**Hand-over after the visit to the department-store chain**

They want a portable tower speaker with bars of coloured light that rise and fall with the music. It is for families and small parties, where somebody also sings along.

**Volume and price:** 60,000 a year, at a factory cost of no more than 30 dollars.

**Size:** at most 470 mm high, 200 mm wide and 230 mm deep, and at most 2.5 kg. The lights must fill an area at least 230 mm high and 100 mm wide, to be seen across a shop.

**Sound:** at least 4 W in all. Sources are Bluetooth, FM, a USB stick and a memory card, with a microphone mixed in. Track time or frequency must be readable on the front.

**Plugs it must take:**
- microphone, 6.35 mm
- USB-A, 12 x 4.5 mm
- microSD card, 15 x 11 x 1 mm
- USB Micro-B for charging, 6.85 x 1.8 mm, from any 5 V supply, drawing 500 mA at most

**Running time:** four hours of music at ordinary level, also when the battery has lost a fifth of its capacity. A full charge overnight, in eight hours.

**Use:** indoors, on floor or table; stored down to -10 °C. It must stand when tilted 10 degrees any way. People carry it in one hand and snatch it up, so allow three times its weight. They set it down hard: allow 50 g on whatever is fixed inside. Plugs are shoved in with up to 40 N while the other hand steadies the speaker. Children poke at the front, and nothing thicker than 3 mm may get through to the loudspeakers.

**Service:** their workshop replaces worn batteries with a screwdriver.

**The maker** moulds and assembles household electronics. Its moulds may have one moving slide at most, and it has no ultrasonic welder.

## Design

**What the buyer's numbers come to**

- Snatched lift: 3 x 2.5 kg x 9.81 = 74 N on the grip, taken as 75 N.
- Set-down: a 272 g loudspeaker at 50 g pulls with 133 N, or 33 N on each of four screws.
- Plug push: 40 N, straight back into the panel.

**Lights and loudspeakers on one narrow front**

1. *Two 4-inch, 4 ohm drivers.* A bridged amplifier on 5 V gives at most 5² / (2 x 4) = 3.1 W per driver, so one driver misses 4 W. Two at 2.5 W, less about 5% in the output filters, give 4.8 W.
2. *The light bars stand in front of the drivers.* Side by side, a 102 mm frame and 100 mm of lights need 202 mm, over the width limit. Stacked, two frames, 230 mm of lights and a 45 mm panel need 479 mm, over the height limit. In front, three 26 mm bars at 46 mm centres leave 20 mm gaps, through which about 47% of each 93 mm opening is clear straight ahead. The bars' backs stay 20 mm from the cones at rest.
3. *Twelve rows per bar, 22 mm apart.* A moulded ladder keeps each row's light in its own cell and a milky film spreads it. Screws hold each ladder at both ends and at two ears in the middle, where the baffle is free between the drivers.
4. *A closed cabinet.* It keeps the sound from the back of the cones from cancelling the front. Each driver clamps a 2 mm foam ring to 1.35 mm.

**A guard that stops fingers and does not buzz**

5. *Perforated steel, 0.6 mm.* Cloth gives way to a poking finger, and a moulded guard needs about 6,100 core pins. Hexagonal holes 2.1 mm across flats (2.4 mm across corners) on a 3 mm pitch leave 0.9 mm webs and 49% open area before coating.
6. *Bowed to a 255 mm radius, with a turned rim.* The bow rises 11.5 mm across the width and stiffens the sheet. Four screws draw pressed seats onto posts and push the rim 1.05 mm into 3 mm foam. At a pressing scatter of 0.3 mm the squeeze is 25 to 45% near the screws. The middles of the long edges lift by an estimated 0.45 mm, which still leaves 1.05 - 0.3 - 0.45 = 0.3 mm of squeeze; the foam's lasting set and any buzz at full output are to be tested.
7. *0.6 mm of play all round.* Over 30 K of cooling the plastic recess shrinks about 335 x 68e-6 x 30 = 0.7 mm more than the steel, out of 1.2 mm.

**A panel that gets pushed**

8. *The main board lies level behind the panel.* Plugs then push in its plane; an upright board would be bent by every plug. It is screwed to a carrier, whose two lugs are screwed to the front shell. A push at the charging socket, 39.5 mm off centre, puts 40 x 92.5 / 106 = 35 N on the nearer lug.
9. *A smoked acrylic fascia, 1.5 mm thick.* The red display shines through it, so it needs no window.
10. *Four keys in one moulding.* Each cap sits on its own springy arm and presses a side-push switch under the board's front edge.

**Two shells, one slide, one hand**

11. *A shallow front shell and a deep rear tub, parted 32 mm behind the grille's crown.* Nearly everything is fixed to the open front shell, within reach. Eight screws driven from behind close the cabinet, so it needs no welder and the workshop can open it. The price is screw towers about 146 mm deep, which need long bits.
12. *A grip sunk in the back.* A loop on top needs about 50 mm and would use up the height limit. Fingers hook up behind a lip. Moulded in one with the shell, that lip would be an undercut and need a second slide, so it is a separate piece.
13. *Level runners under the tub.* With 2 degrees of draft the underside rises 5.9 mm over 168 mm. The runners give the four rubber feet level seats and take the mould's one slide.

**Four hours from an old cell**

14. *One 18650 cell, 2,600 mAh.* Music draws about 445 mA (estimate). A 2,200 mAh cell at 80% gives 1,760 / 445 = 3.96 h, too little even before the shut-off reserve. The larger one is estimated at 5.4 h new and 4.3 h aged. At 500 mA it charges in about 6 h.

**Making, at 60,000 a year**

- Shells, ladders, key strip, knob, carrier, cell strap and grip lip: moulded ABS. Walls are 2.4 mm in the shells, with draft along the pull; as drawn, only the rear shell needs a slide, but the front shell will need one too for the front feet's seats.
- Grille: perforated and bowed from the coil, then pressed and powder coated. The estimate is 2.2 dollars, against 5.5 punched on a turret press. The sheet stays whole round the seats, where it stretches.
- Fascia: acrylic from a polished tool; its recess has 0.5 mm of room for the gate's stub.
- Diffusers: PET film. Seals, rim strips, cell pad and lead stoppings: self-adhesive foam. All are die cut, so they have plain outlines.
- Boards: etched, machine placed and reflowed; parts with pins are soldered afterwards.
- Bought: drivers, cell, switches, sockets, display, feet, aerial tag, washers, screws. Apart from the grille's button heads there are two sizes of screw, 3.5 x 13 and 2.9 x 9.5 mm.

**Assembly**

1. Stick the seals in the front shell and screw in the drivers.
2. Glue the key strip on its pegs.
3. Screw the soldered main board to its carrier; slide both in and screw the lugs down.
4. Stake a light board to each ladder, add the diffuser and test the bar. Pass its plug through the baffle, screw the bar on and stop the slot with foam.
5. In the rear shell, strap in the cell and screw on the grip lip and the feet. With the shells side by side, screw in the tag on the aerial's end.
6. Plug in the leads, the cell's last; close the cabinet and drive eight screws.
7. Stick on the rim foam and screw on the grille; then fit the knob and the fascia.

**Check against the brief**

| Target | Verdict |
|---|---|
| 470 x 200 x 230 mm | Met: 420 x 173 x 204 |
| 2.5 kg | Met: about 2.0 |
| Lights 230 x 100 mm | Met: about 259 x 116; brightness through the grille to be tried at shop distance |
| 3 mm poke | Met: holes 2.4 mm at most |
| 4 W | 4.8 W calculated; to be tested |
| Sources and display | Sockets, aerial and display provided; audio processor still to be chosen, reception to be tested, as well as reading the 5.8 mm digits through the smoked fascia |
| Plugs and card | USB-A met, with an opening of 12.5 x 5.1 mm, and card met, with 11.2 x 1.05 mm; microphone and charging missed, as their sockets can't stay at the panel and the chin, about 16 mm high inside, is not laid out for them |
| 5 V, 500 mA | Left to the charger's setting; to be tested |
| 4 h aged, 8 h charge | 4.3 h and 6 h estimated; to be tested |
| 10 degree tilt | About 12 forward with the feet as drawn, 17 sideways, estimated; to be tested |
| Snatch, 50 g, 40 N push | To be tested; how the microphone and charging sockets are held against the push in the chin is still to be worked out |
| -10 °C storage | Grille play suffices by calculation; to be tested |
| Battery change by screwdriver | Met: eight cabinet screws, reached by a long blade down the 146 mm towers, two strap screws and a plug |
| One slide, no welder | Met as drawn: one slide, for the rear shell's runners, and only screws, glue, solder and heat stakes; the front shell's slide for the feet's seats is still to be designed |
| 30 dollars | Not costed: parts, moulding and assembly must be priced before release; served by the coil-made grille, the single cell and the few screw sizes |

**Trade-offs I accept or leave open**

- Played loud it lasts 2.5 h or less, and at steady full output about an hour (2.6 Ah / 2.5 A).
- The front feet sit back behind the chin, out of sight from above. A pull of only 2.0 x 9.81 x 44 / 393 = 2.2 N on a lead at the panel tips the speaker forward. It could fall on a child, so before any mould is ordered the microphone and charging sockets must move down into the chin, at most 30 mm up, and the front feet 30 mm forward. A lead tugged down over a table's edge then pulls at the plug's end, about 52 mm ahead of the feet and so at most 60 mm from their edge, and tips the speaker only at 2.0 x 9.81 x 74 / 60 = 24 N, more than it weighs. Until then I count this as missed, and two things have to be worked out. The microphone socket on a board takes 12.6 + 1.2 + 2 = 15.8 mm of the chin's 16, which leaves no height for a carrier, so both sockets need another way to be held against the 40 N push, and leads up to the main board. The front feet come to stand 19 mm ahead of the seam, beyond the rear shell's runners, so the front shell needs seats for them, and its mould the one slide that it may have. The model doesn't have these changes yet: it still has both sockets at the panel and the front feet set back behind the chin.
- Playing while charging slows the charge, because there is no separate power path.
- The display stands on long pins, the microphone socket has no nut and the panel's openings leak some air.
- The keys have some play before their switches. The grille is not grounded.
- The audio processor is not chosen; the main board must be routed to its pins before it is ordered.
- The mouldings' sharp inside corners and the rear shell's warp still need review.

design.py (build123d, millimetres) builds the pieces and their assembly, and ends with product, the parts list, where each made piece names the folder of its shop programs. Its other words: bodies: what moves as one, the first standing still; joins: how the copies of a body hold; joints: a tree, each at 0 in the pose drawn; flexible: thin and springy; stops: copies that meet at the end of a range; followers: pushed along until they touch; cables: drawn only; order: each copy with the way it comes from, and how far; show: about six seconds of the product at work; set: formed after fitting; limbs: a latch, tab or flap that bends as part of its piece; yearly: how many are made in a year; spec: the ratings, loads, sizes and flows of such a product. Part 1 of 2:

FILE: design.py
"""Portable tower speaker with three light bars behind a bowed steel grille."""
import math

from build123d import *
from build123d.topology.shape_core import SkipClean


# Cabinet; y = 0 is the crown of the grille, and both shells are drawn in place
WIDTH, TOP, BOTTOM, CORNER = 173, 420, 17, 27
SEAM, DEPTH, BACK_EDGE = 32, 200, 10
WALL, DRAFT, PIN_DRAFT = 2.4, 2, 0.6
LIP, LIP_H, LIP_PLAY = 1.1, 3, 0.2  # stepped seam
BOW = 255  # radius of the grille's face
FIELD_R, RIM_R = BOW + 0.4, BOW + 3.3
RIM_W, RIM_EDGE, RIM_INNER = 9.6, 5.5, 2
PAD_W, PAD_PROUD, PAD_CORNER, PAD_EDGE, PAD_SETBACK, PAD_CROWN = 128, 4, 7, 2, 0.9, 900
BROW_Z, BROW_R, CHIN_Z = 375, 600, 35.5
BAFFLE, LEDGE, RIM_PLAY = 26, 4, 0.6  # the ledge under the grille's rim, and the play round it
BAFFLE_BACK = BAFFLE + WALL

# Thread-forming screws
SCREW_D, SCREW_L, SCREW_HEAD, PILOT, CLEAR, BOSS = 3.5, 13, 6.6, 2.8, 3.8, 7
SMALL_D, SMALL_L, SMALL_HEAD, SMALL_PILOT, SMALL_CLEAR = 2.9, 9.5, 5.5, 2.3, 3.2
CASE_SCREWS = [(x, 75 + 90 * k) for x in (-61, 61) for k in range(4)]
TOWER_Y, TOWER_BORE, TOWER_WALL, TOWER_FLOOR = 52, 12, 1.8, 2

# Grille
GRILLE_W, GRILLE_H, GRILLE_Z, GRILLE_CORNER = 151.7, 333.7, 206, 3
GRILLE_T, GRILLE_RIM, GRILLE_EDGE, GRILLE_CLEAR = 0.6, 4, 1.8, 4.8  # sheet, turned rim and its radius, screw holes
GRILLE_R = BOW - GRILLE_T / 2
HOLE_PITCH, COLUMN_PITCH, ROWS, COLUMNS = 3, 2.6, 110, 57
HOLE_AF = 2.1
POST_X, POST_Z, SEAT_D, SEAT_DEEP, SEAT_SLOPE, SEAT_EDGE = 61, 155, 8.2, 2.2, 45, 1.2  # pressed seats with a level floor for the screws
SEAT_Y = BOW - math.sqrt(BOW**2 - POST_X**2) + SEAT_DEEP
LAND = 8.8  # the sheet stays whole where the seats stretch it
GRILLE_POSTS = [(i * POST_X, GRILLE_Z + k * POST_Z) for i in (-1, 1) for k in (-1, 1)]
FOAM_W, FOAM_T, FOAM_SQUEEZE, FOAM_CORNER, FOAM_L, FOAM_ARC = 3, 3, 1.05, 0.5, 318, 33  # strips on the ledge, which the rim presses into
FOAM_X, FOAM_Z = [size / 2 + RIM_PLAY - FOAM_W / 2 for size in (GRILLE_W, GRILLE_H)]
RIM_Y = BOW - math.sqrt((BOW - GRILLE_RIM) ** 2 - ((GRILLE_W - GRILLE_T) / 2) ** 2)  # where the rim ends at the sides
LEDGE_Y, LEDGE_R = RIM_Y + FOAM_T - FOAM_SQUEEZE, BOW - GRILLE_RIM - FOAM_T + FOAM_SQUEEZE  # level at the sides, bowed at the ends

# Light bars
BAR_XS, BAR_Z, BAR_W, BAR_FRONT = (-46, 0, 46), 199.5, 26, 9
CELLS, CELL_PITCH, CELL_H, DIFFUSER_T, DIFFUSER_CORNER = 12, 22, 17.5, 0.5, 0.5
LADDER_H, LADDER_WALL, CELL_THROAT, TAB_W, TAB_T = 9, 1.2, 9, 10, 1.5
STRIP_W, STRIP_T, BAR_SCREW, BAR_EAR = 18, 1, 144, 17.5
STAKES, STAKE_D, STAKE_HEAD, STAKE_H = [(0, k * CELL_PITCH) for k in range(-5, 6, 2)], 2, 3.6, 1
STAKE_HOLE, STAKE_SLOT = 2.2, 3.2  # the two middle pegs locate the light board, and the others lie in slots
BAR_L = CELLS * CELL_PITCH
STRIP_Y = BAR_FRONT + LADDER_H
BAR_PILOT_END = STRIP_Y - TAB_T + SCREW_L + 0.7
LEADS_Z, LEAD_PITCH, LEAD_D = BAR_Z + BAR_L / 2, 3.6, 0.8
SLOT_W, SLOT_H, NOTCH_W, NOTCH_H, STOPPING_LAP = 13, 6, 4.4, 1, 5  # the slot passes a JST PH 5-way plug, 11.8 x 4.5
END_SCREWS = [(x, BAR_Z + k * BAR_SCREW) for x in BAR_XS for k in (-1, 1)]
EAR_SCREWS = [(x + i * BAR_EAR, BAR_Z) for x in BAR_XS for i in (-1, 1)]  # between the drivers
BAR_SCREWS = END_SCREWS + EAR_SCREWS

# Drivers, 4 inch
DRIVER_ZS, DRIVER_Y, HORN_FLARE = (130, 255), 44, 10
DRIVER_W, DRIVER_DEEP, DRIVER_CUT, DRIVER_PITCH, DRIVER_HOLE = 102, 37, 93, 81.5, 4.5
BASKET_H, FLANGE_T, GASKET_T, MAGNET_D, MAGNET_T, MAGNET_BORE, PLATE_T = 21, 0.8, 1.2, 60, 10, 32, 3
SEAL_D, SEAL_BORE, SEAL_T, SEAL_SQUEEZE = DRIVER_W - 1, DRIVER_CUT - 2, 2, 0.65
TAG_RING, TAG_HOLE, TAG_T, TAG_BEND, TAG_TAIL, TAG_W, TAG_EYE, TAG_RISE = 7, 4.3, 0.3, 5.5, 6.75, 3.5, 1.6, 45  # solder tag M4
SEAL_Y = DRIVER_Y - FLANGE_T - GASKET_T
HORN_Y = SEAL_Y - SEAL_T + SEAL_SQUEEZE
DRIVER_SCREWS = [(i * DRIVER_PITCH / 2, z + k * DRIVER_PITCH / 2) for z in DRIVER_ZS for i in (-1, 1) for k in (-1, 1)]

# Control panel
FASCIA_W, FASCIA_H, FASCIA_POINT, FASCIA_T, FASCIA_Y, FASCIA_Z = 120, 36.5, 8.5, 1.5, -1, 396.2
FASCIA_BACK = FASCIA_Y + FASCIA_T
GATE_ROOM = 0.5  # the recess is higher than the fascia by the stub of its gate
PANEL_BACK = FASCIA_BACK + WALL
BOARD_Z, BOARD_T, BOARD_W, BOARD_REAR = 388, 1.2, 93, 62
BOARD_TOP = BOARD_Z + BOARD_T
TONGUE, TONGUE_Y = (-9.5, 45.2), 0.8  # the board's edge reaches through the wall
BOARD_FRONT, EAR_X, EAR_Y, RAIL_T, RAIL_GAP = PANEL_BACK + 0.2, 49, 19, 1.6, BOARD_T + 0.3
BOARD_SCREW_X, BOARD_SCREW_YS = 41.5, (14, 57)
BOARD_SCREWS = [(i * BOARD_SCREW_X, y) for i in (-1, 1) for y in BOARD_SCREW_YS]
CARRIER_W, CARRIER_Z, CARRIER_T, CARRIER_RIM, CARRIER_RAIL = 123, 378, 2, 2.5, 10
LUG_Y, LUG_W, LUG_H, CLAMP_X, CLAMP_Z, WASHER_D, WASHER_T = 20, 14.7, 19, 53, BOARD_Z + BOARD_T / 2, 11, 0.8
KEY_XS, KEY_Z, KEY_W, KEY_H, KEY_PROUD = [-17 + 9.8 * k for k in range(4)], 386, 6.4, 3, 1
KEY_BAR_Z, KEY_BAR_H, ARM_W, ARM_T, PEG_D, PEG_EYE = 375.7, 1.8, 2, 1, 1.5, 4.2
TACT_Y, TACT_H, TACT_REACH, TACT_TRAVEL, KEY_GAP = 7.3, 1.65, 2.75, 0.3, 0.3
KEY_BACK, KEY_ROOT = TACT_Y - TACT_REACH - KEY_GAP, KEY_BAR_Z + KEY_BAR_H / 2
KEY_BAR_T = KEY_BACK - PANEL_BACK
PEGS = [(x, KEY_BAR_Z + (PEG_EYE - KEY_BAR_H) / 2) for x in (KEY_XS[0] - 7, KEY_XS[-1] + 7)]
SWITCH_X, SWITCH_Z, KNOB_D = -28.7, 385.7, 4
SWITCH_Y, SWITCH_H, SWITCH_TRAVEL, LEVER, KNOB_FLANGE, KNOB_BACK = 5.7, 3.5, 2, 1.5, 9, 1.2
JACK_X, JACK_AXIS, JACK_NOSE, JACK_BORE = -25, 6.3, 9.6, 6.4  # for a 6.35 mm plug
JACK_PINS, JACK_HOLE = [(0, 24), (-4.5, 14), (4.5, 14)], 1.5  # tip and sleeve
CARD_Y, CARD_W, CARD_H = 7.6, 13.8, 1.7  # microSD socket; its mouth reaches into the fascia, so that the card ends at the face
USB_X, USB_Y, USB_AXIS, USB_FLANGE = 25.3, 13.7, 3.7, (14.4, 7)  # USB-A socket; its flared mouth lies behind the fascia
USB_PINS = [(x, 0, 0.95) for x in (-3.5, -1, 1, 3.5)] + [(x, -2.71, 2.3) for x in (-6.57, 6.57)]
MICRO_X, MICRO_Y, MICRO_AXIS = 39.5, 3.55, 1.3  # USB Micro-B socket
DISPLAY_X, DISPLAY_UP, DISPLAY_W, DISPLAY_H, DISPLAY_T, DISPLAY_Y = -2, 13.8, 31, 10, 4, 0.7
DISPLAY_PINS, DISPLAY_HOLE = [(2.54 * k, 22) for k in range(-3, 4)], 0.9

# Rear shell's fittings
CELL_D, CELL_L, CELL_Y, CELL_Z = 18.6, 69, DEPTH - 16, 56  # 18650 with its protection
STRAP_W, STRAP_PITCH, STRAP_RIB, CELL_PAD = 24, 32, 5, (22, 14)
STRAP_Y = CELL_Y - CELL_D / 2 - SEAL_T + SEAL_SQUEEZE
STRAP_SCREWS = [(0, CELL_Z + k * STRAP_PITCH / 2) for k in (-1, 1)]
CELL_LEAD_X, CELL_LEAD_D, RIB_ZS = 44, 1.7, range(120, 301, 45)  # leads of 0.5 mm2
AERIAL_X, AERIAL_D, AERIAL_NOTCH = -44, 1.2, 4  # the FM aerial runs down the back, far from the drivers and from the cell's leads
TAG_Y, TAG_Z = DEPTH - WALL - SCREW_L - 1, 95  # the boss for its tag
GRIP_W, GRIP_H, GRIP_DEEP, GRIP_Z = 88, 50, 38, 370
HOOK_H, HOOK_DEEP, HOOK_T, HOOK_SCREW_X, HOOK_BOSS = 20, 7, 2.2, 55, 11.5  # the lip that the fingers hook behind
HOOK_Y, HOOK_PLATE = DEPTH - WALL, (2 * HOOK_SCREW_X + 16, HOOK_H + 7)  # its plate lies flush in the back
HOOK_BED = (HOOK_PLATE[0] + 0.4 + 2 * GATE_ROOM, HOOK_PLATE[1] + 0.4)  # with room for the stub of its gate at either end
HOOK_Z = GRIP_Z + GRIP_H / 2 + (GRIP_DEEP - WALL - HOOK_DEEP) * math.tan(math.radians(DRAFT)) - HOOK_H / 2
HOOK_SCREWS = [(i * HOOK_SCREW_X, HOOK_Z) for i in (-1, 1)]
FOOT_XS, FOOT_YS, FOOT_D, FOOT_H, FOOT_SEAT = (-58, 58), (43, DEPTH - 23), 15, 10, 2.8  # the front pair just hides behind the chin
FEET = [(x, y) for x in FOOT_XS for y in FOOT_YS]
RUNNER_W, RUNNER_T, RUNNER_RIB, RUNNER_Z, RUNNER_TOP = 20, 1.7, 1.3, 2.5, BOTTOM + 9
FOOT_SOLE, FOOT_HOLE, FOOT_SINK, FOOT_WASHER = 12.5, 3.3, 6.8, 8.4
RIB_T, RIB_H, GUSSET_H = 1.5, 10, 40

BASE = (Align.CENTER, Align.CENTER, Align.MIN)
HANG = (Align.CENTER, Align.CENTER, Align.MAX)
BEHIND = (Align.CENTER, Align.MIN, Align.MIN)


def at(y):
    """The upright plane at that depth; it faces the front."""
    return Plane.XZ.offset(-y)


def bow(radius, axis_y=BOW):
    """An upright cylinder whose near side is one of the bowed faces."""
    return Solid.make_cylinder(radius, TOP + 20, Plane((0, axis_y, -10)))


def on_bow(arc, z, radius):
    """A place on the grille's curve, from its middle; z points outward."""
    return Pos(0, BOW, GRILLE_Z + z) * Rot(0, 0, math.degrees(arc / GRILLE_R)) * Pos(0, -radius, 0) * Rot(90, 0, 0)


def outline(inset):
    with BuildSketch() as sketch:
        with Locations((0, (TOP + BOTTOM) / 2)):
            RectangleRounded(WIDTH - 2 * inset, TOP - BOTTOM - 2 * inset, CORNER - inset)
    return sketch.sketch


def fascia_outline(grow=0, rise=0):
    x, z = FASCIA_W / 2, FASCIA_H / 2
    top = x - FASCIA_POINT * (z + rise) / z
    with BuildSketch() as sketch:
        with Locations((0, FASCIA_Z)):
            Polygon((x, 0), (top, z + rise), (-top, z + rise), (-x, 0), (FASCIA_POINT - x, -z), (x - FASCIA_POINT, -z), align=None)
        fillet(sketch.vertices(), 1)
        if grow:
            offset(amount=grow)
    return sketch.sketch


def pad(edge_z, end_z, radius, inset):
    """The raised pad that runs from edge_z to the cabinet's top or bottom, where it ends in a shallow arc."""
    root, way = 14, math.copysign(1, end_z - edge_z)
    with BuildPart() as part:
        with BuildSketch(at(root)) as sketch:
            with Locations((0, edge_z + way * 50)):
                Rectangle(PAD_W + 1 - 2 * inset, 101 - 2 * inset)
            with Locations((0, end_z - way * (PAD_SETBACK + PAD_CROWN))):
                Circle(PAD_CROWN - inset, mode=Mode.INTERSECT)
            fillet(sketch.vertices(), PAD_CORNER - inset)
        extrude(amount=root + 6, taper=DRAFT)
        add(bow(radius - inset, radius - PAD_PROUD), mode=Mode.INTERSECT)
        if not inset:
            fillet(part.faces().filter_by(GeomType.CYLINDER).sort_by(SortBy.AREA)[-1].edges(), PAD_EDGE)
    return part.part


def sunk(profile, radius, root=16, draft=DRAFT):
    """The room in front of a bowed floor."""
    with BuildPart() as part:
        with BuildSketch(at(root)):
            add(profile)
        extrude(amount=root + 8, taper=-draft)
        add(bow(radius), mode=Mode.SUBTRACT)
    return part.part


def front_form(inset):
    """The front shell as a solid, or with an inset the room inside it."""
    seat_w, seat_h = GRILLE_W + 2 * (RIM_PLAY + inset), GRILLE_H + 2 * (RIM_PLAY + inset)
    with BuildSketch() as seat:
        with Locations((0, GRILLE_Z)):
            RectangleRounded(seat_w, seat_h, GRILLE_CORNER + inset)
    with BuildPart() as form:
        with BuildSketch(at(SEAM)):
            add(outline(inset))
        extrude(amount=SEAM + 6, taper=DRAFT)
        add(bow(RIM_R - inset), mode=Mode.INTERSECT)
        fillet(form.faces().sort_by(Axis.Y)[0].edges(), RIM_EDGE - inset)
        add(sunk(outline(RIM_W - inset), FIELD_R - inset), mode=Mode.SUBTRACT)
        if not inset:
            rim = [f for f in form.faces().filter_by(GeomType.CYLINDER) if f.inner_wires()][0]
            fillet(rim.inner_wires()[0].edges(), RIM_INNER)
        add([pad(BROW_Z, TOP, BROW_R, inset), pad(CHIN_Z, BOTTOM, BOW + PAD_PROUD, inset)])
        add(sunk(seat.sketch, LEDGE_R - inset, LEDGE_Y + inset, PIN_DRAFT), mode=Mode.SUBTRACT)  # ledge for the grille's rim
        if not inset:
            with BuildSketch(at(LEDGE_Y)):  # it is level along the sides
                with Locations((0, GRILLE_Z)):
                    Rectangle(seat_w, FOAM_L + 1)
            extrude(amount=BAFFLE, taper=-PIN_DRAFT, mode=Mode.SUBTRACT)
        with BuildSketch(at(BAFFLE + inset)):  # the well behind the grille
            with Locations((0, GRILLE_Z)):
                RectangleRounded(seat_w - 2 * LEDGE, seat_h - 2 * LEDGE, 4 + inset)
        extrude(amount=BAFFLE + 6, taper=-DRAFT, mode=Mode.SUBTRACT)
        fillet(form.faces().filter_by(Plane.XZ).sort_by(Axis.Y)[-2].edges(), 1 + inset)
        with BuildSketch(at(FASCIA_BACK + inset)):
            add(fascia_outline(0.2 + 1.5 * inset, 0 if inset else GATE_ROOM))
        extrude(amount=10, taper=-1, mode=Mode.SUBTRACT)
    return form.part


def horns(wall, root):
    """The flared collars that the drivers seal on, or with no wall their bores."""
    with BuildPart() as part:
        with BuildSketch(at(HORN_Y)):
            with Locations(*[(0, z) for z in DRIVER_ZS]):
                Circle(DRIVER_CUT / 2 + wall)
        extrude(amount=HORN_Y - root, taper=-HORN_FLARE)
    return part.part


def panel_windows():
    """Openings in the wall behind the fascia."""
    low = (Align.MIN, Align.MIN)
    with BuildSketch() as windows:
        with Locations((JACK_X, BOARD_TOP + JACK_AXIS)):
            Circle(JACK_NOSE / 2 + 0.2)
        with Locations((SWITCH_X, SWITCH_Z)):
            RectangleRounded(12.4, 5.8, 1)
        with Locations((DISPLAY_X, BOARD_TOP + DISPLAY_UP)):
            RectangleRounded(DISPLAY_W + 0.6, DISPLAY_H + 0.6, 0.5)
        with Locations(((KEY_XS[0] + KEY_XS[-1]) / 2, KEY_Z)):
            Rectangle(KEY_XS[-1] - KEY_XS[0] + KEY_W + 1, KEY_H + 1)
        with Locations((TONGUE[0] - 0.3, BOARD_Z - 0.3)):
            Rectangle(TONGUE[1] - TONGUE[0] + 0.6, 4.8, align=low)
        with Locations((USB_X, BOARD_TOP + USB_AXIS)):
            RectangleRounded(USB_FLANGE[0] + 0.8, USB_FLANGE[1] + 0.8, 0.5)
    return windows.sketch


def carrier_lugs():
    """The board carrier's two upright lugs; the front shell's seats follow their draft."""
    with BuildPart() as lugs:
        with BuildSketch(Plane.XY.offset(CARRIER_Z)):
            with Locations((0, LUG_Y + WALL / 2)):
                with GridLocations(CARRIER_W - LUG_W, 0, 2, 1):
                    Rectangle(LUG_W, WALL)
        extrude(amount=LUG_H, taper=PIN_DRAFT)
    return lugs.part


def make_front_shell():
    seat = LUG_Y + 0.5
    # places, root, tip and floor of the pilot hole: for the rear shell, the drivers, the board carrier, the grille and the light bars
    bosses = [(CASE_SCREWS, BAFFLE_BACK, TOWER_Y, BAFFLE_BACK), (DRIVER_SCREWS, BAFFLE_BACK, DRIVER_Y - FLANGE_T, BAFFLE_BACK),
              ([(-CLAMP_X, CLAMP_Z), (CLAMP_X, CLAMP_Z)], PANEL_BACK, seat, PANEL_BACK), (GRILLE_POSTS, BAFFLE, SEAT_Y + GRILLE_T, BAFFLE),
              (END_SCREWS, BAFFLE, STRIP_Y + STRIP_T, BAR_PILOT_END), (EAR_SCREWS, BAFFLE, STRIP_Y, BAR_PILOT_END)]
    with BuildPart() as shell:
        add(front_form(0))
        add(front_form(WALL), mode=Mode.SUBTRACT)
        with BuildSketch(at(SEAM)):  # rebate for the rear shell's lip
            add(outline(WALL - LIP - LIP_PLAY))
        extrude(amount=LIP_H + LIP_PLAY, taper=DRAFT, mode=Mode.SUBTRACT)
        add(horns(WALL, BAFFLE_BACK))
        with BuildSketch(at(BAFFLE_BACK)):  # webs from the collars to the drivers' bosses
            with Locations(*[(0, z) for z in DRIVER_ZS]):
                with PolarLocations(DRIVER_CUT / 2 + 5, 4, 45):
                    Rectangle(8, RIB_T)
        extrude(amount=-RIB_H, taper=PIN_DRAFT)
        add(horns(0, BAFFLE), mode=Mode.SUBTRACT)
        with BuildSketch(at(FASCIA_BACK + 0.5)):  # rails that the main board slides between, and T ribs that seat its carrier
            with Locations((0, CLAMP_Z)):
                with GridLocations(2 * EAR_X + 1, RAIL_GAP + RAIL_T, 2, 2):
                    Rectangle(5, RAIL_T)
                with GridLocations(2 * CLAMP_X + BOSS + 1, 0, 2, 1):
                    Rectangle(3, RAIL_T)
                with GridLocations(2 * CLAMP_X + BOSS + 4.6, 0, 2, 1):
                    Rectangle(RAIL_T, LUG_H - 4)
        extrude(amount=FASCIA_BACK + 0.5 - seat, taper=PIN_DRAFT)
        with BuildSketch(at(BAFFLE_BACK)):  # caps that keep the light bars' pilot holes blind
            with Locations(*BAR_SCREWS):
                Circle(BOSS / 2)
        extrude(amount=BAFFLE_BACK - BAR_PILOT_END - 1.5, taper=DRAFT)
        for places, root, tip, floor in bosses:
            with BuildSketch(at(tip)):
                with Locations(*places):
                    Circle(BOSS / 2)
            extrude(amount=tip - root, taper=-PIN_DRAFT)
            with BuildSketch(at(tip)):
                with Locations(*places):
                    Circle(PILOT / 2 + 0.05)
            extrude(amount=tip - floor, taper=PIN_DRAFT, mode=Mode.SUBTRACT)
        add(carrier_lugs(), mode=Mode.SUBTRACT)
        with BuildSketch(at(BAFFLE_BACK)):  # a slot for each light bar's plug, and a notch for its leads
            with Locations(*[(x, LEADS_Z) for x in BAR_XS]):
                Rectangle(NOTCH_W, NOTCH_H)
                with Locations((0, -(NOTCH_H + SLOT_H) / 2)):
                    RectangleRounded(SLOT_W, SLOT_H, 0.5)
        extrude(amount=WALL, mode=Mode.SUBTRACT)
        with BuildSketch(at(PANEL_BACK)):
            add(panel_windows())
        extrude(amount=WALL, mode=Mode.SUBTRACT)
        with BuildSketch(at(PANEL_BACK)):  # a flat seat for the key strip
            with Locations((0, KEY_BAR_Z - KEY_BAR_H / 2 - 0.1)):
                Rectangle(-2 * PEGS[0][0] + PEG_EYE + 0.6, PEG_EYE, align=(Align.CENTER, Align.MIN))
        extrude(amount=LEDGE_R - BOW - WALL, taper=-PIN_DRAFT, mode=Mode.SUBTRACT)
        with BuildSketch(at(PANEL_BACK)):  # pegs for the key strip
            with Locations(*PEGS):
                Circle(PEG_D / 2)
        extrude(amount=-KEY_BAR_T - 0.6)
    return shell.part

def rear_form(inset):
    """The rear shell as a solid, or with an inset the room inside it."""
    with BuildPart() as form:
        with BuildSketch(at(SEAM)):
            add(outline(inset))
        extrude(amount=SEAM - DEPTH + inset, taper=DRAFT)
        fillet(form.faces().sort_by(Axis.Y)[-1].edges(), BACK_EDGE - inset)
        with BuildSketch(at(DEPTH - GRIP_DEEP - inset)):  # carrying recess
            with Locations((0, GRIP_Z)):
                RectangleRounded(GRIP_W + 2 * inset, GRIP_H + 2 * inset, 10 + inset)
        extrude(amount=-GRIP_DEEP - inset, taper=-DRAFT, mode=Mode.SUBTRACT)
        fillet(form.faces().filter_by(Plane.XZ).sort_by(Axis.Y)[1].edges(), 3 + inset)
        fillet(form.faces().filter_by(Plane.XZ).sort_by(Axis.Y)[-1].inner_wires()[0].edges(), 3.5 - inset)
        grow, floor = TOWER_WALL * inset / WALL, TOWER_Y + TOWER_FLOOR * (1 - inset / WALL)
        with BuildSketch(at(floor)):  # screw towers
            with Locations(*CASE_SCREWS):
                Circle(TOWER_BORE / 2 + grow)
        extrude(amount=floor - DEPTH, taper=-1, mode=Mode.SUBTRACT)
        with BuildSketch(at(HOOK_Y - inset)):  # a bed for the grip's lip, and wells for its bosses
            with Locations((0, HOOK_Z)):
                RectangleRounded(*[size + 2 * inset for size in HOOK_BED], 6.2 + inset)
        extrude(amount=-WALL - inset, taper=-DRAFT, mode=Mode.SUBTRACT)
        with BuildSketch(at(HOOK_Y - HOOK_BOSS - inset)):
            with Locations(*HOOK_SCREWS):
                Circle(BOSS / 2 + 0.4 + grow)
        extrude(amount=-HOOK_BOSS, taper=-1, mode=Mode.SUBTRACT)
    return form.part

def rear_outside():
    """The rear form on two hollow, ribbed runners, in whose ends the rubber feet are sunk."""
    front, rear = FOOT_YS
    with BuildPart() as runner:
        with BuildSketch(Plane.XY.offset(RUNNER_Z)):
            SlotCenterToCenter(rear - front, RUNNER_W, rotation=90)
            SlotCenterToCenter(rear - front, RUNNER_W - 2 * RUNNER_T, rotation=90, mode=Mode.SUBTRACT)
        extrude(amount=RUNNER_TOP - RUNNER_Z, taper=-PIN_DRAFT)
        with BuildSketch(Plane.XY.offset(RUNNER_Z + 0.5)):
            with GridLocations(0, (rear - front) / 5, 1, 4):
                Rectangle(RUNNER_W - RUNNER_T, RUNNER_RIB)
        extrude(amount=RUNNER_TOP - RUNNER_Z - 0.5, taper=-PIN_DRAFT)
        with BuildSketch(Plane.XY.offset(FOOT_H)):  # each foot bears on a boss and its webs
            with GridLocations(0, rear - front, 1, 2):
                Rectangle(RUNNER_W - RUNNER_T, RUNNER_RIB)
                Rectangle(RUNNER_RIB, RUNNER_W - RUNNER_T)
                Circle(BOSS / 2)
                Circle(SMALL_PILOT / 2 + 0.05, mode=Mode.SUBTRACT)
        extrude(amount=RUNNER_TOP - FOOT_H, taper=-PIN_DRAFT)
    with BuildPart() as form:
        add(rear_form(0))
        with Locations(*[(x, (front + rear) / 2) for x in FOOT_XS]):
            add(runner.part)
    return form.part


def make_rear_shell():
    floor = DEPTH - WALL
    room = rear_form(WALL)
    with BuildPart() as ribs:
        with BuildSketch(at(floor)):  # ribs across the back
            with Locations(*[(0, z) for z in RIB_ZS]):
                Rectangle(WIDTH, RIB_T)
        extrude(amount=RIB_H, taper=PIN_DRAFT)
        with BuildSketch(at(floor - RIB_H)):  # notches that hold the cell's three leads
            with Locations(*[(CELL_LEAD_X, z) for z in RIB_ZS]):
                Rectangle(CELL_LEAD_D + 0.1, 2 * RIB_T)
        extrude(amount=-4 * CELL_LEAD_D, taper=PIN_DRAFT, mode=Mode.SUBTRACT)
        with BuildSketch(at(floor - RIB_H)):  # tapered notches that pinch the aerial
            with Locations(*[(AERIAL_X, z) for z in RIB_ZS]):
                Rectangle(AERIAL_D + 0.1, 2 * RIB_T)
        extrude(amount=-AERIAL_NOTCH, taper=DRAFT, mode=Mode.SUBTRACT)
        with BuildSketch(at(TAG_Y)):  # a boss for its tag
            with Locations((AERIAL_X, TAG_Z)):
                Circle(BOSS / 2)
                Circle(PILOT / 2 + 0.05, mode=Mode.SUBTRACT)
        extrude(amount=TAG_Y - floor, taper=-PIN_DRAFT)
        with BuildSketch(at(floor)):  # gussets from the towers to the sides
            with Locations(*[(math.copysign(abs(x) + 15, x), z) for x, z in CASE_SCREWS]):
                Rectangle(20, RIB_T + 0.3)
        extrude(amount=GUSSET_H, taper=PIN_DRAFT)
        with BuildSketch(at(floor)):  # five saddles and two end walls for the cell, on a spine
            with Locations((0, CELL_Z)):
                with GridLocations((CELL_L + RIB_T + 1) / 6, 0, 7, 1):
                    Rectangle(RIB_T, STRAP_PITCH - 4)
                Rectangle(CELL_L + 20, RIB_T)
        extrude(amount=floor - CELL_Y - 1, taper=PIN_DRAFT)
        with Locations(Location((0, CELL_Y - 0.1, CELL_Z), (0, 90, 0))):
            Cylinder(CELL_D / 2 + 0.1, CELL_L + 0.8, mode=Mode.SUBTRACT)
        with BuildSketch(at(STRAP_Y)):  # bosses for its strap
            with Locations(*STRAP_SCREWS):
                Circle(BOSS / 2)
                Circle(PILOT / 2 + 0.05, mode=Mode.SUBTRACT)
        extrude(amount=STRAP_Y - floor, taper=-PIN_DRAFT)
    with BuildPart() as shell:
        add(rear_outside())
        add(room - ribs.part, mode=Mode.SUBTRACT)
        with BuildSketch(at(SEAM)):  # lip
            add(outline(WALL - LIP))
            add(outline(WALL), mode=Mode.SUBTRACT)
        extrude(amount=LIP_H, taper=DRAFT)
        with BuildSketch(at(TOWER_Y)):
            with Locations(*CASE_SCREWS):
                Circle(CLEAR / 2)
        extrude(amount=-TOWER_FLOOR, mode=Mode.SUBTRACT)
        with BuildSketch(at(HOOK_Y - HOOK_BOSS)):
            with Locations(*HOOK_SCREWS):
                Circle(CLEAR / 2)
        extrude(amount=WALL, mode=Mode.SUBTRACT)
    return shell.part


def make_grip_lip():
    """It closes the top of the carrying recess, bears on its roof and is screwed from inside; z points into the recess from its bed."""
    with BuildPart() as lip:
        with BuildSketch():
            RectangleRounded(*HOOK_PLATE, 6)
        extrude(amount=-WALL, taper=DRAFT)
        fillet(lip.edges().group_by(Axis.Z)[0], 0.8)
        with BuildSketch(Plane.XY.offset(HOOK_DEEP)):  # a rim that stiffens it, rounded for the fingers
            RectangleRounded(GRIP_W - 2, HOOK_H, 9.5)
            RectangleRounded(GRIP_W - 2 - 2 * HOOK_T, HOOK_H - 2 * HOOK_T, 9.5 - HOOK_T, mode=Mode.SUBTRACT)
        extrude(amount=-HOOK_DEEP, taper=-1)
        fillet(lip.edges().group_by(Axis.Z)[-1], 1)
        with BuildSketch(Plane.XY.offset(HOOK_BOSS)):
            with GridLocations(2 * HOOK_SCREW_X, 0, 2, 1):
                Circle(BOSS / 2)
                Circle(PILOT / 2 + 0.05, mode=Mode.SUBTRACT)
        extrude(amount=-HOOK_BOSS, taper=-PIN_DRAFT)
    return lip.part


def make_cell_strap():
    """A channel that presses the cell into its saddles through a foam pad."""
    length = STRAP_PITCH + 10
    with BuildPart() as strap:
        with BuildSketch():
            RectangleRounded(STRAP_W, length, 1)
        extrude(amount=WALL + STRAP_RIB, taper=1)
        with BuildSketch(Plane.XY.offset(WALL)):
            Rectangle(STRAP_W - 2 * WALL, length)
        extrude(amount=STRAP_RIB, taper=-1, mode=Mode.SUBTRACT)
        with GridLocations(0, STRAP_PITCH, 1, 2):
            Hole(CLEAR / 2)
    return strap.part


def make_cell_pad():
    """Foam at its free thickness; the strap squeezes it by a third."""
    with BuildPart() as foam:
        with BuildSketch():
            RectangleRounded(*CELL_PAD, 1)
        extrude(amount=SEAL_T)
    return foam.part


def make_board_carrier():
    """A frame that the main board is screwed to; its slotted lugs are screwed to the front shell."""
    (front, rear), inner, depth = BOARD_SCREW_YS, BOARD_SCREW_X - CARRIER_RAIL / 2, BOARD_REAR - LUG_Y - 1
    base = Plane.XY.offset(CARRIER_Z)
    with BuildPart() as carrier:
        with BuildSketch(base):  # side walls
            with Locations((0, LUG_Y + 1 + depth / 2)):
                with GridLocations(CARRIER_W - CARRIER_T, 0, 2, 1):
                    Rectangle(CARRIER_T, depth)
        extrude(amount=LUG_H, taper=PIN_DRAFT)
        with BuildSketch(Plane.YZ):
            Polygon((LUG_Y + WALL, CARRIER_Z + LUG_H), (BOARD_REAR, CARRIER_Z + CARRIER_T + CARRIER_RIM), (BOARD_REAR, CARRIER_Z + LUG_H), align=None)
        extrude(amount=CARRIER_W, both=True, mode=Mode.SUBTRACT)
        add(carrier_lugs())
        with BuildSketch(base):  # floor
            with Locations((0, LUG_Y)):
                Rectangle(CARRIER_W, BOARD_REAR - LUG_Y, align=(Align.CENTER, Align.MIN))
            with Locations(*[(i * BOARD_SCREW_X, LUG_Y) for i in (-1, 1)]):
                SlotCenterToCenter(2 * (LUG_Y - front), CARRIER_RAIL, rotation=90)
            with Locations((0, rear - CARRIER_RAIL / 2)):
                RectangleRounded(2 * inner, depth, 3, align=(Align.CENTER, Align.MAX), mode=Mode.SUBTRACT)
        extrude(amount=CARRIER_T, taper=PIN_DRAFT)
        with BuildSketch(base):  # ribs between the bosses
            with Locations((0, rear)):
                Rectangle(CARRIER_W - CARRIER_T, RIB_T)
            with Locations(*[(i * BOARD_SCREW_X, (front + rear) / 2) for i in (-1, 1)]):
                Rectangle(RIB_T, rear - front)
        extrude(amount=CARRIER_T + CARRIER_RIM, taper=PIN_DRAFT)
        with BuildSketch(base):
            with Locations(*BOARD_SCREWS):
                Circle(SMALL_D + 0.2)
        extrude(amount=BOARD_Z - CARRIER_Z, taper=PIN_DRAFT)
        with BuildSketch(Plane.XY.offset(BOARD_Z)):
            with Locations(*BOARD_SCREWS):
                Circle(SMALL_PILOT / 2 + 0.05)
        extrude(amount=CARRIER_Z - BOARD_Z, taper=PIN_DRAFT, mode=Mode.SUBTRACT)
        with BuildSketch(Plane.XY.offset(CLAMP_Z - CLEAR / 2)):  # slots, open at the top
            with Locations((-CLAMP_X, LUG_Y), (CLAMP_X, LUG_Y)):
                Rectangle(CLEAR, 3 * WALL)
        extrude(amount=LUG_H, taper=-PIN_DRAFT, mode=Mode.SUBTRACT)
    return carrier.part


def grille_form(inset):
    """The grille as a solid, or with an inset the room behind it."""
    with BuildPart() as seats:
        with BuildSketch(at(SEAT_Y + inset)):
            with Locations(*GRILLE_POSTS):
                Circle(SEAT_D / 2 + inset * math.tan(math.radians(SEAT_SLOPE / 2)))
        extrude(amount=3 * SEAT_DEEP, taper=SEAT_SLOPE - 90)
        fillet(seats.faces().group_by(Axis.Y)[-1].edges(), SEAT_EDGE + inset)
    with BuildPart() as form:
        with BuildSketch(at(BAFFLE)):
            with Locations((0, GRILLE_Z)):
                RectangleRounded(GRILLE_W - 2 * inset, GRILLE_H - 2 * inset, GRILLE_CORNER - inset)
        extrude(amount=BAFFLE + 6)
        add(bow(BOW - inset), mode=Mode.INTERSECT)
        fillet(form.faces().sort_by(Axis.Y)[0].edges(), GRILLE_EDGE - inset)
        add(seats.part, mode=Mode.SUBTRACT)
        face = form.faces().filter_by(GeomType.CYLINDER).sort_by(SortBy.AREA)[-1]
        fillet([edge for mouth in face.inner_wires() for edge in mouth.edges()], GRILLE_EDGE - inset)
    return form.part


def grille_columns():
    """For each column of holes, its place along the bow and the heights of its holes from the grille's middle."""
    for k in range(COLUMNS):
        arc, count = (k - COLUMNS // 2) * COLUMN_PITCH, ROWS - k % 2
        heights = [(i - (count - 1) / 2) * HOLE_PITCH for i in range(count)]
        yield arc, [z for z in heights if math.dist((abs(arc), abs(z)), (POST_X - 1, POST_Z)) > LAND]


def make_grille():
    """A bowed pan with four pressed seats; one quarter is perforated column by column, and mirrored."""
    with BuildPart() as pan:
        add(grille_form(0))
        add([grille_form(GRILLE_T), bow(BOW - GRILLE_RIM)], mode=Mode.SUBTRACT)
        with BuildSketch(at(SEAT_Y)):
            with Locations(*GRILLE_POSTS):
                Circle(GRILLE_CLEAR / 2)
        extrude(amount=GRILLE_T, both=True, mode=Mode.SUBTRACT)
    columns = list(grille_columns())[COLUMNS // 2:]
    borders = [0, *[arc + COLUMN_PITCH / 2 for arc, _ in columns[:-1]], GRILLE_W]
    strips = []
    with SkipClean():
        for (arc, heights), start, end in zip(columns, borders, borders[1:]):
            with BuildPart() as strip:
                add(pan.part)
                with Locations(on_bow(start, 0, 0) * Rot(-90, 0, -90)):
                    add(Solid.make_cylinder(BOW + 1, GRILLE_H, angle=math.degrees((end - start) / GRILLE_R)), mode=Mode.INTERSECT)
                with BuildSketch(on_bow(arc, 0, BOW + GRILLE_T)):
                    with Locations(*[(0, z) for z in heights if z >= 0]):
                        RegularPolygon(HOLE_AF / 2, 6, major_radius=False)
                extrude(amount=-3 * GRILLE_T, mode=Mode.SUBTRACT)
            strips += strip.solids()
        for middle in (Plane.YZ, Plane.XY.offset(GRILLE_Z)):
            strips += [strip.mirror(middle) for strip in strips]
        return strips[0].fuse(*strips[1:], glue=True)


def make_side_foam():
    """Soft foam at its free thickness; the grille's screws draw the rim a third of the way into it."""
    with BuildPart() as foam:
        with BuildSketch():
            RectangleRounded(FOAM_W, FOAM_L, FOAM_CORNER)
        extrude(amount=FOAM_T)
    return foam.part


def make_end_foam():
    """A shorter strip of the same foam, as it lies on the bowed ledge."""
    with BuildPart() as foam:
        with BuildSketch(Plane.YZ):
            with BuildLine():
                CenterArc((0, -LEDGE_R), LEDGE_R + FOAM_T / 2, 90 - FOAM_ARC / 2, FOAM_ARC)
            trace(line_width=FOAM_T)
        extrude(amount=FOAM_W / 2, both=True)
        fillet(foam.edges().filter_by(GeomType.LINE).filter_by(Axis.X, reverse=True), FOAM_CORNER)
    return foam.part


def make_fascia():
    with BuildPart() as fascia:
        with BuildSketch(at(FASCIA_BACK)):
            add(fascia_outline())
            with Locations((JACK_X, BOARD_TOP + JACK_AXIS)):
                Circle(JACK_NOSE / 2 + 0.2, mode=Mode.SUBTRACT)
            with Locations((SWITCH_X, SWITCH_Z)):
                SlotOverall(KNOB_D + SWITCH_TRAVEL + 1.2, KNOB_D + 0.5, mode=Mode.SUBTRACT)
            with Locations(*[(x, KEY_Z + 0.1) for x in KEY_XS]):  # a key rises a little as it swings in
                RectangleRounded(KEY_W + 0.6, KEY_H + 0.7, 0.7, mode=Mode.SUBTRACT)
            with Locations((0, BOARD_TOP + 0.9)):  # for the socket of a microSD card, 11 x 1
                RectangleRounded(CARD_W + 0.6, 2.2, 0.4, mode=Mode.SUBTRACT)
            with Locations((USB_X, BOARD_TOP + USB_AXIS)):
                RectangleRounded(13.6, 6.2, 0.6, mode=Mode.SUBTRACT)
            with Locations((MICRO_X, BOARD_TOP + MICRO_AXIS)):
                RectangleRounded(8.2, 3.2, 1, mode=Mode.SUBTRACT)
        extrude(amount=FASCIA_T)
        chamfer(fascia.faces().sort_by(Axis.Y)[0].outer_wire().edges(), 0.4)
    return fascia.part


def make_key_strip():
    with BuildPart() as keys:
        with BuildSketch(at(KEY_BACK)):  # bar
            with Locations(((KEY_XS[0] + KEY_XS[-1]) / 2, KEY_BAR_Z)):
                Rectangle(PEGS[1][0] - PEGS[0][0], KEY_BAR_H)
            with Locations(*PEGS):
                Circle(PEG_EYE / 2)
                Circle(PEG_D / 2 + 0.1, mode=Mode.SUBTRACT)
        extrude(amount=KEY_BAR_T)
        with BuildSketch(at(KEY_BACK)):  # spring arms
            with Locations(*[(x, (KEY_BAR_Z + KEY_Z) / 2) for x in KEY_XS]):
                Rectangle(ARM_W, KEY_Z - KEY_BAR_Z)
        extrude(amount=ARM_T)
        with BuildSketch(at(KEY_BACK)):
            with Locations(*[(x, KEY_Z) for x in KEY_XS]):
                RectangleRounded(KEY_W, KEY_H, 0.6)
        extrude(amount=KEY_BACK - FASCIA_Y + KEY_PROUD, taper=PIN_DRAFT)
        fillet(keys.edges().group_by(Axis.Y)[0], 0.3)
    return keys.part


def make_switch_knob():
    """It is captive between fascia and switch; its z points out of the panel from the fascia's back."""
    with BuildPart() as knob:
        with BuildSketch(Plane.XY.offset(-KNOB_BACK)):  # hides the slot
            RectangleRounded(KNOB_FLANGE, 5, 1)
        extrude(amount=1)
        with Locations((0, 0, -0.2)):
            Cylinder(KNOB_D / 2, FASCIA_T + 1.4, align=BASE)
        fillet(knob.edges().group_by(Axis.Z)[-1], 0.6)
        with BuildSketch(Plane.XY.offset(-KNOB_BACK)):  # fork over the switch's lever
            Rectangle(5, 3.6)
            Rectangle(LEVER + 0.2, 3.6, mode=Mode.SUBTRACT)
        extrude(amount=-2)
    return knob.part


def make_ladder(staked=True):
    """Twelve flared cells between hollow rungs; pegs under every second rung are heat-staked over the light board."""
    inside, rung = BAR_W - 2 * LADDER_WALL, CELL_PITCH - CELL_THROAT - 2.2 * LADDER_WALL
    with BuildPart() as cell:
        with BuildSketch():
            RectangleRounded(inside - 0.4, CELL_THROAT, 1)
        with BuildSketch(Plane.XY.offset(LADDER_H)):
            RectangleRounded(inside, CELL_H, 1)
        loft()
    with BuildPart() as hollow:
        with BuildSketch():
            Rectangle(inside + 0.2, rung)
        with BuildSketch(Plane.XY.offset(LADDER_H - LADDER_WALL)):
            Rectangle(inside - 0.1, 3)
        loft()
    with BuildPart() as web:  # across a hollow rung, under a peg
        with BuildSketch():
            Rectangle(STAKE_D + 0.2, rung + LADDER_WALL)
        with BuildSketch(Plane.XY.offset(LADDER_H - LADDER_WALL / 2)):
            Rectangle(STAKE_D + 0.4, 3.5)
        loft()
    with BuildPart() as ladder:
        with BuildSketch(Plane.XY.offset(LADDER_H)):
            RectangleRounded(BAR_W, BAR_L + CELL_PITCH - CELL_THROAT, 1)
        extrude(amount=-LADDER_H, taper=-1)
        with BuildSketch():  # tabs at the ends, and ears at the middle
            SlotCenterToCenter(2 * BAR_SCREW, TAB_W, rotation=90)
            RectangleRounded(2 * BAR_EAR + TAB_W - 1, TAB_W, 2)
            with Locations((0, -BAR_SCREW), (0, BAR_SCREW), (-BAR_EAR, 0), (BAR_EAR, 0)):
                Circle(CLEAR / 2, mode=Mode.SUBTRACT)
        extrude(amount=TAB_T)
        with GridLocations(0, CELL_PITCH, 1, CELLS):
            add(cell.part, mode=Mode.SUBTRACT)
        with GridLocations(0, CELL_PITCH, 1, CELLS + 1):
            add(hollow.part, mode=Mode.SUBTRACT)
        with BuildSketch():  # the end rungs are hollow up to the end walls
            with GridLocations(0, BAR_L + rung / 2, 1, 2):
                Rectangle(inside + 0.3, rung / 2 + 0.4)
        extrude(amount=LADDER_H - LADDER_WALL, taper=1, mode=Mode.SUBTRACT)
        with Locations(*STAKES):
            add(web.part)
            Cylinder(STAKE_D / 2, STRIP_T + (0 if staked else STAKE_H * (STAKE_HEAD / STAKE_D) ** 2), align=HANG)
            if staked:
                with Locations((0, 0, -STRIP_T)):
                    Cylinder(STAKE_HEAD / 2, STAKE_H, align=HANG)
    return ladder.part


def make_diffuser():
    with BuildPart() as diffuser:
        with BuildSketch():
            RectangleRounded(BAR_W, BAR_L, DIFFUSER_CORNER)
        extrude(amount=DIFFUSER_T)
    return diffuser.part


def make_driver_seal():
    """A foam ring at its free thickness; the driver's screws squeeze it by a third."""
    with BuildPart() as seal:
        Cylinder(SEAL_D / 2, SEAL_T, align=BASE)
        Hole(SEAL_BORE / 2)
    return seal.part


def make_stopping():
    """A foam patch that closes a slot in the baffle behind a light bar's five leads."""
    with BuildPart() as foam:
        with BuildSketch():
            RectangleRounded(SLOT_W + 2 * STOPPING_LAP, SLOT_H + 2 * STOPPING_LAP, 1)
            with Locations((0, SLOT_H / 2 + STOPPING_LAP)):
                Rectangle(NOTCH_W, 2 * STOPPING_LAP, mode=Mode.SUBTRACT)
        extrude(amount=SEAL_T)
    return foam.part


def make_light_board():
    with BuildPart() as board:
        with BuildSketch():
            Rectangle(STRIP_W, 2 * BAR_SCREW + TAB_W)
            with GridLocations(0, 2 * BAR_SCREW, 1, 2):
                Circle(CLEAR / 2, mode=Mode.SUBTRACT)
            with Locations(*STAKES[2:-2]):
                Circle(STAKE_HOLE / 2, mode=Mode.SUBTRACT)
            with Locations(*STAKES[:2], *STAKES[-2:]):
                SlotOverall(STAKE_SLOT, STAKE_HOLE, rotation=90, mode=Mode.SUBTRACT)
        extrude(amount=STRIP_T)
    return board.part

def make_main_board():
    half, (left, right) = BOARD_W / 2, TONGUE
    holes = [(JACK_X + x, y, JACK_HOLE) for x, y in JACK_PINS] + [(USB_X + x, USB_Y + y, d) for x, y, d in USB_PINS]
    holes += [(DISPLAY_X + x, y, DISPLAY_HOLE) for x, y in DISPLAY_PINS] + [(x, y, SMALL_CLEAR) for x, y in BOARD_SCREWS]
    with BuildPart() as board:
        with BuildSketch() as sketch:
            Polygon((-EAR_X, BOARD_FRONT), (left, BOARD_FRONT), (left, TONGUE_Y), (right, TONGUE_Y), (right, BOARD_FRONT), (EAR_X, BOARD_FRONT), (EAR_X, EAR_Y),
                    (half, EAR_Y), (half, BOARD_REAR), (-half, BOARD_REAR), (-half, EAR_Y), (-EAR_X, EAR_Y), align=None)
            fillet(sketch.vertices(), 0.5)
            for x, y, d in holes:
                with Locations((x, y)):
                    Circle(d / 2, mode=Mode.SUBTRACT)
        extrude(amount=BOARD_T)
    return board.part

# Bought parts on the main board; each stands on z = 0 and faces -y


def make_jack_body():
    with BuildPart() as body:
        with Locations((0, PANEL_BACK + 0.2, 0)):
            Box(14, 27, 2 * JACK_AXIS, align=BEHIND)
        with BuildSketch(at(PANEL_BACK)):
            with Locations((0, JACK_AXIS)):
                Circle(JACK_BORE / 2)
        extrude(amount=-26.5, mode=Mode.SUBTRACT)
        with Locations(*JACK_PINS):
            Box(1.2, 0.4, 3.2, align=HANG)
    return body.part


def make_jack_ring():
    with BuildPart() as ring:
        with BuildSketch(at(PANEL_BACK + 0.2)):
            with Locations((0, JACK_AXIS)):
                Circle(JACK_NOSE / 2)
                Circle(JACK_BORE / 2, mode=Mode.SUBTRACT)
        extrude(amount=PANEL_BACK - FASCIA_Y + 0.8)
        fillet(ring.edges().group_by(Axis.Y)[0], 0.5)
    return ring.part


def make_card_socket():
    with BuildPart() as socket:
        Box(CARD_W, 16, CARD_H, align=BASE)
        with Locations((0, -8, 0.45)):
            Box(11.2, 14.2, 1.05, align=BEHIND, mode=Mode.SUBTRACT)  # microSD card
    return socket.part


def make_usb_socket():
    with BuildPart() as socket:
        with Locations((0, -13, USB_AXIS - 2.85)):
            Box(13.1, 14, 5.7, align=BEHIND)
        with Locations((0, -13, USB_AXIS - USB_FLANGE[1] / 2)):
            Box(USB_FLANGE[0], 0.3, USB_FLANGE[1], align=BEHIND)
        with Locations((0, -13, USB_AXIS - 2.56)):
            Box(12.5, 9, 5.12, align=BEHIND, mode=Mode.SUBTRACT)  # USB-A plug, 12 x 4.5
        with Locations((0, -12.4, USB_AXIS + 0.1)):
            Box(11.1, 9, 1.84, align=BEHIND)
        with Locations((0, -9, 0)):
            Box(12, 10, 1, align=BEHIND)
        for x, y, d in USB_PINS:
            with Locations((x, y, 1)):
                Box(0.4, d - 0.4, 4, align=HANG)
    return socket.part


def make_charge_socket():
    with BuildPart() as socket:
        with BuildSketch(at(1.55)):
            with Locations((0, MICRO_AXIS)):
                RectangleRounded(7.5, 2 * MICRO_AXIS, 0.7)
        extrude(amount=5)
        with BuildSketch(at(-3.45)):  # USB Micro-B plug, 6.85 x 1.8
            with Locations((0, MICRO_AXIS)):
                RectangleRounded(6.9, 1.85, 0.5)
            with Locations((0, MICRO_AXIS + 0.3)):
                Rectangle(5, 0.6, mode=Mode.SUBTRACT)
        extrude(amount=-3.5, mode=Mode.SUBTRACT)
    return socket.part


def segments():
    """Four seven-segment digits and two signs."""
    with BuildSketch() as marks:
        with Locations(*[(-3.3 + 5.2 * k, DISPLAY_UP) for k in range(4)]):
            with GridLocations(0, 2.6, 1, 3):
                Rectangle(1.9, 0.6)
            with GridLocations(2.8, 2.6, 2, 2):
                Rectangle(0.6, 2.1)
        with Locations((-12.5, DISPLAY_UP - 1.8), (-8.3, DISPLAY_UP - 1.8)):
            Rectangle(3, 2.6)
    return marks.sketch


def make_display_case():
    with BuildPart() as case:
        with BuildSketch(at(DISPLAY_Y)):
            with Locations((0, DISPLAY_UP)):
                Rectangle(DISPLAY_W, DISPLAY_H)
        extrude(amount=-DISPLAY_T)
        add(make_display_digits(), mode=Mode.SUBTRACT)
        for x, y in DISPLAY_PINS:  # long pins, bent down to the board
            with Locations((x, DISPLAY_Y + DISPLAY_T, DISPLAY_UP)):
                Box(0.5, y - DISPLAY_Y - DISPLAY_T + 0.25, 0.5, align=BEHIND)
            with Locations((x, y, DISPLAY_UP)):
                Box(0.5, 0.5, DISPLAY_UP + 3, align=HANG)
    return case.part


def make_display_digits():
    with BuildPart() as digits:
        with BuildSketch(at(DISPLAY_Y)):
            add(segments())
        extrude(amount=-0.5)
        with BuildSketch(at(DISPLAY_Y + 0.5)):
            with Locations((0, DISPLAY_UP)):
                Rectangle(DISPLAY_W - 2, DISPLAY_H - 2)
        extrude(amount=-1.5)
    return digits.part


def make_tact_body():
    with BuildPart() as body:
        Box(4.7, 3.5, TACT_H, align=BASE)
        with Locations((0, -1.75, 0.25)):
            Box(2.7, 1, 1.2, align=BEHIND, mode=Mode.SUBTRACT)
    return body.part


def make_tact_button():
    with BuildPart() as button:
        with Locations((0, -TACT_REACH, 0.3)):
            Box(2.6, TACT_REACH - 0.75 - TACT_TRAVEL, 1.1, align=BEHIND)
    return button.part


def make_switch_body():
    with BuildPart() as body:
        Box(9, 3.6, SWITCH_H, align=BASE)
        with Locations((0, -1.8, (SWITCH_H - LEVER - 0.1) / 2)):
            Box(LEVER + SWITCH_TRAVEL, 1.6, LEVER + 0.1, align=BEHIND, mode=Mode.SUBTRACT)
    return body.part


def make_switch_lever():
    with BuildPart() as lever:
        with Locations((0, -3.8, (SWITCH_H - LEVER) / 2)):
            Box(LEVER, 3.55, LEVER, align=BEHIND)
    return lever.part


# Other bought parts


def make_driver_frame():
    a, b = DRIVER_CUT / 2 - 1.5, MAGNET_D / 2 + 3
    with BuildPart() as frame:
        with BuildSketch(Plane.XZ):
            Polygon((0, -BASKET_H), (b, -BASKET_H), (a + 0.9, 0), (a + 0.9, FLANGE_T), (a, FLANGE_T), (b - 0.9, FLANGE_T - BASKET_H), (0, FLANGE_T - BASKET_H), align=None)
        revolve(axis=Axis.Z)
        with PolarLocations((a + b) / 2, 4):
            with Locations((0, 0, -10)):
                Box(12, 39, 10.5, mode=Mode.SUBTRACT)  # windows behind the cone
        with BuildSketch():
            RectangleRounded(DRIVER_PITCH + 10, DRIVER_PITCH + 10, 5)
            Circle(DRIVER_W / 2)
            Circle(a, mode=Mode.SUBTRACT)
            with GridLocations(DRIVER_PITCH, DRIVER_PITCH, 2, 2):
                Circle(DRIVER_HOLE / 2, mode=Mode.SUBTRACT)
        extrude(amount=FLANGE_T)
        with Locations((0, 0, -BASKET_H), (0, 0, PLATE_T - DRIVER_DEEP)):
            Cylinder(MAGNET_D / 2 - 1, PLATE_T, align=HANG)
        with Locations((0, 0, -BASKET_H)):
            Cylinder(MAGNET_BORE / 2 - 2, DRIVER_DEEP - BASKET_H, align=HANG)  # pole
    return frame.part


def make_driver_magnet():
    with BuildPart() as magnet:
        with BuildSketch(Plane.XY.offset(-BASKET_H - PLATE_T)):
            Circle(MAGNET_D / 2)
            Circle(MAGNET_BORE / 2, mode=Mode.SUBTRACT)
        extrude(amount=-MAGNET_T)
    return magnet.part


def make_driver_cone():
    a, cap, low, roll = DRIVER_CUT / 2 - 2, MAGNET_BORE / 2 - 1.4, 2.5 - BASKET_H, 8
    with BuildPart() as cone:
        with BuildSketch(Plane.XZ):  # edge, surround, cone and dust cap
            with BuildLine():
                for z in (FLANGE_T, FLANGE_T + 0.4):
                    Line((a + 2, z), (a, z))
                    ThreePointArc((a, z), (a - roll / 2, z + 2.8), (a - roll, z))
                    Line((a - roll, z), (cap, low + z))
                    ThreePointArc((cap, low + z), (cap / 2, low + z + 3.8), (0, low + z + 5))
                Line((a + 2, FLANGE_T), (a + 2, FLANGE_T + 0.4))
                Line((0, low + 5 + FLANGE_T), (0, low + 5.4 + FLANGE_T))
            make_face()
        revolve(axis=Axis.Z)
        with BuildSketch(Plane.XY.offset(FLANGE_T)):  # card gasket
            Circle(DRIVER_W / 2 - 0.5)
            Circle(a + 1, mode=Mode.SUBTRACT)
        extrude(amount=GASKET_T)
    return cone.part


def make_driver_terminals():
    with BuildPart() as terminals:
        with Locations(Location((0, 0.9 - MAGNET_D / 2, -BASKET_H - 1), (0, 0, 180))):
            Box(10, 2.8, 1, align=BEHIND)
            with Locations((-3, 0, -0.5), (3, 0, -0.5)):
                Box(2.4, 8.9, 0.5, align=BEHIND)
    return terminals.part


def make_solder_tag():
    with BuildPart() as tag:
        with BuildSketch():
            Circle(TAG_RING / 2)
            Rectangle(TAG_BEND, TAG_W, align=(Align.MIN, Align.CENTER))
            Circle(TAG_HOLE / 2, mode=Mode.SUBTRACT)
        extrude(amount=TAG_T)
        with BuildSketch(Location((TAG_BEND, 0, 0), (0, -TAG_RISE, 0))):
            Rectangle(TAG_TAIL, TAG_W, align=(Align.MIN, Align.CENTER))
            with Locations((TAG_TAIL, 0)):
                Circle(TAG_W / 2)
                Circle(TAG_EYE / 2, mode=Mode.SUBTRACT)
        extrude(amount=TAG_T)
    return tag.part


def make_cell():
    with BuildPart() as cell:
        Cylinder(CELL_D / 2, CELL_L)
        fillet(cell.edges().filter_by(GeomType.CIRCLE), 0.8)
    return cell.part


def make_foot():
    with BuildPart() as foot:
        Cone(FOOT_SOLE / 2, FOOT_D / 2, FOOT_H, align=HANG)
        fillet(foot.edges().group_by(Axis.Z)[0], 1.1)
        Hole(FOOT_HOLE / 2)
        with Locations((0, 0, -FOOT_SEAT)):
            Cylinder(FOOT_SINK / 2, FOOT_H, align=HANG, mode=Mode.SUBTRACT)
        add(make_foot_washer(), mode=Mode.SUBTRACT)
    return foot.part


def make_foot_washer():  # moulded into the foot
    with BuildPart() as washer:
        with Locations((0, 0, -FOOT_SEAT)):
            Cylinder(FOOT_WASHER / 2, 1, align=BASE)
        Hole(FOOT_HOLE / 2)
    return washer.part


def make_washer():
    with BuildPart() as washer:
        Cylinder(WASHER_D / 2, WASHER_T, align=BASE)
        Hole(1.85)
    return washer.part


def screw_blank(d, length, head_d, head_h, edge):
    point = 0.8 * d
    with BuildPart() as blank:
        Cylinder(head_d / 2, head_h, align=BASE)
        fillet(blank.edges().group_by(Axis.Z)[-1], edge)
        Cylinder(d / 2, length - point, align=HANG)
        with Locations((0, 0, -length)):
            Cone(d / 10, d / 2, point, align=BASE)
    return blank.part


def make_screw(d=SCREW_D, length=SCREW_L, head_d=SCREW_HEAD):
    head_h = 0.83 * d
    with BuildPart() as screw:
        add(screw_blank(d, length, head_d, head_h, d / 3))
        with BuildSketch(Plane.XY.offset(head_h)):
            Rectangle(d, 0.8)
            Rectangle(0.8, d)
        extrude(amount=-1.6, mode=Mode.SUBTRACT)
    return screw.part


def make_grille_screw():
    with BuildPart() as screw:
        add(screw_blank(SCREW_D, SCREW_L, SCREW_HEAD, 2.2, 1.5))
        with BuildSketch(Plane.XY.offset(2.2)):
            RegularPolygon(1.25, 6, major_radius=False)
        extrude(amount=-1.6, mode=Mode.SUBTRACT)
    return screw.part


FORWARD, BACKWARD, UNDER = (90, 0, 0), (-90, 0, 0), (0, 180, 0)
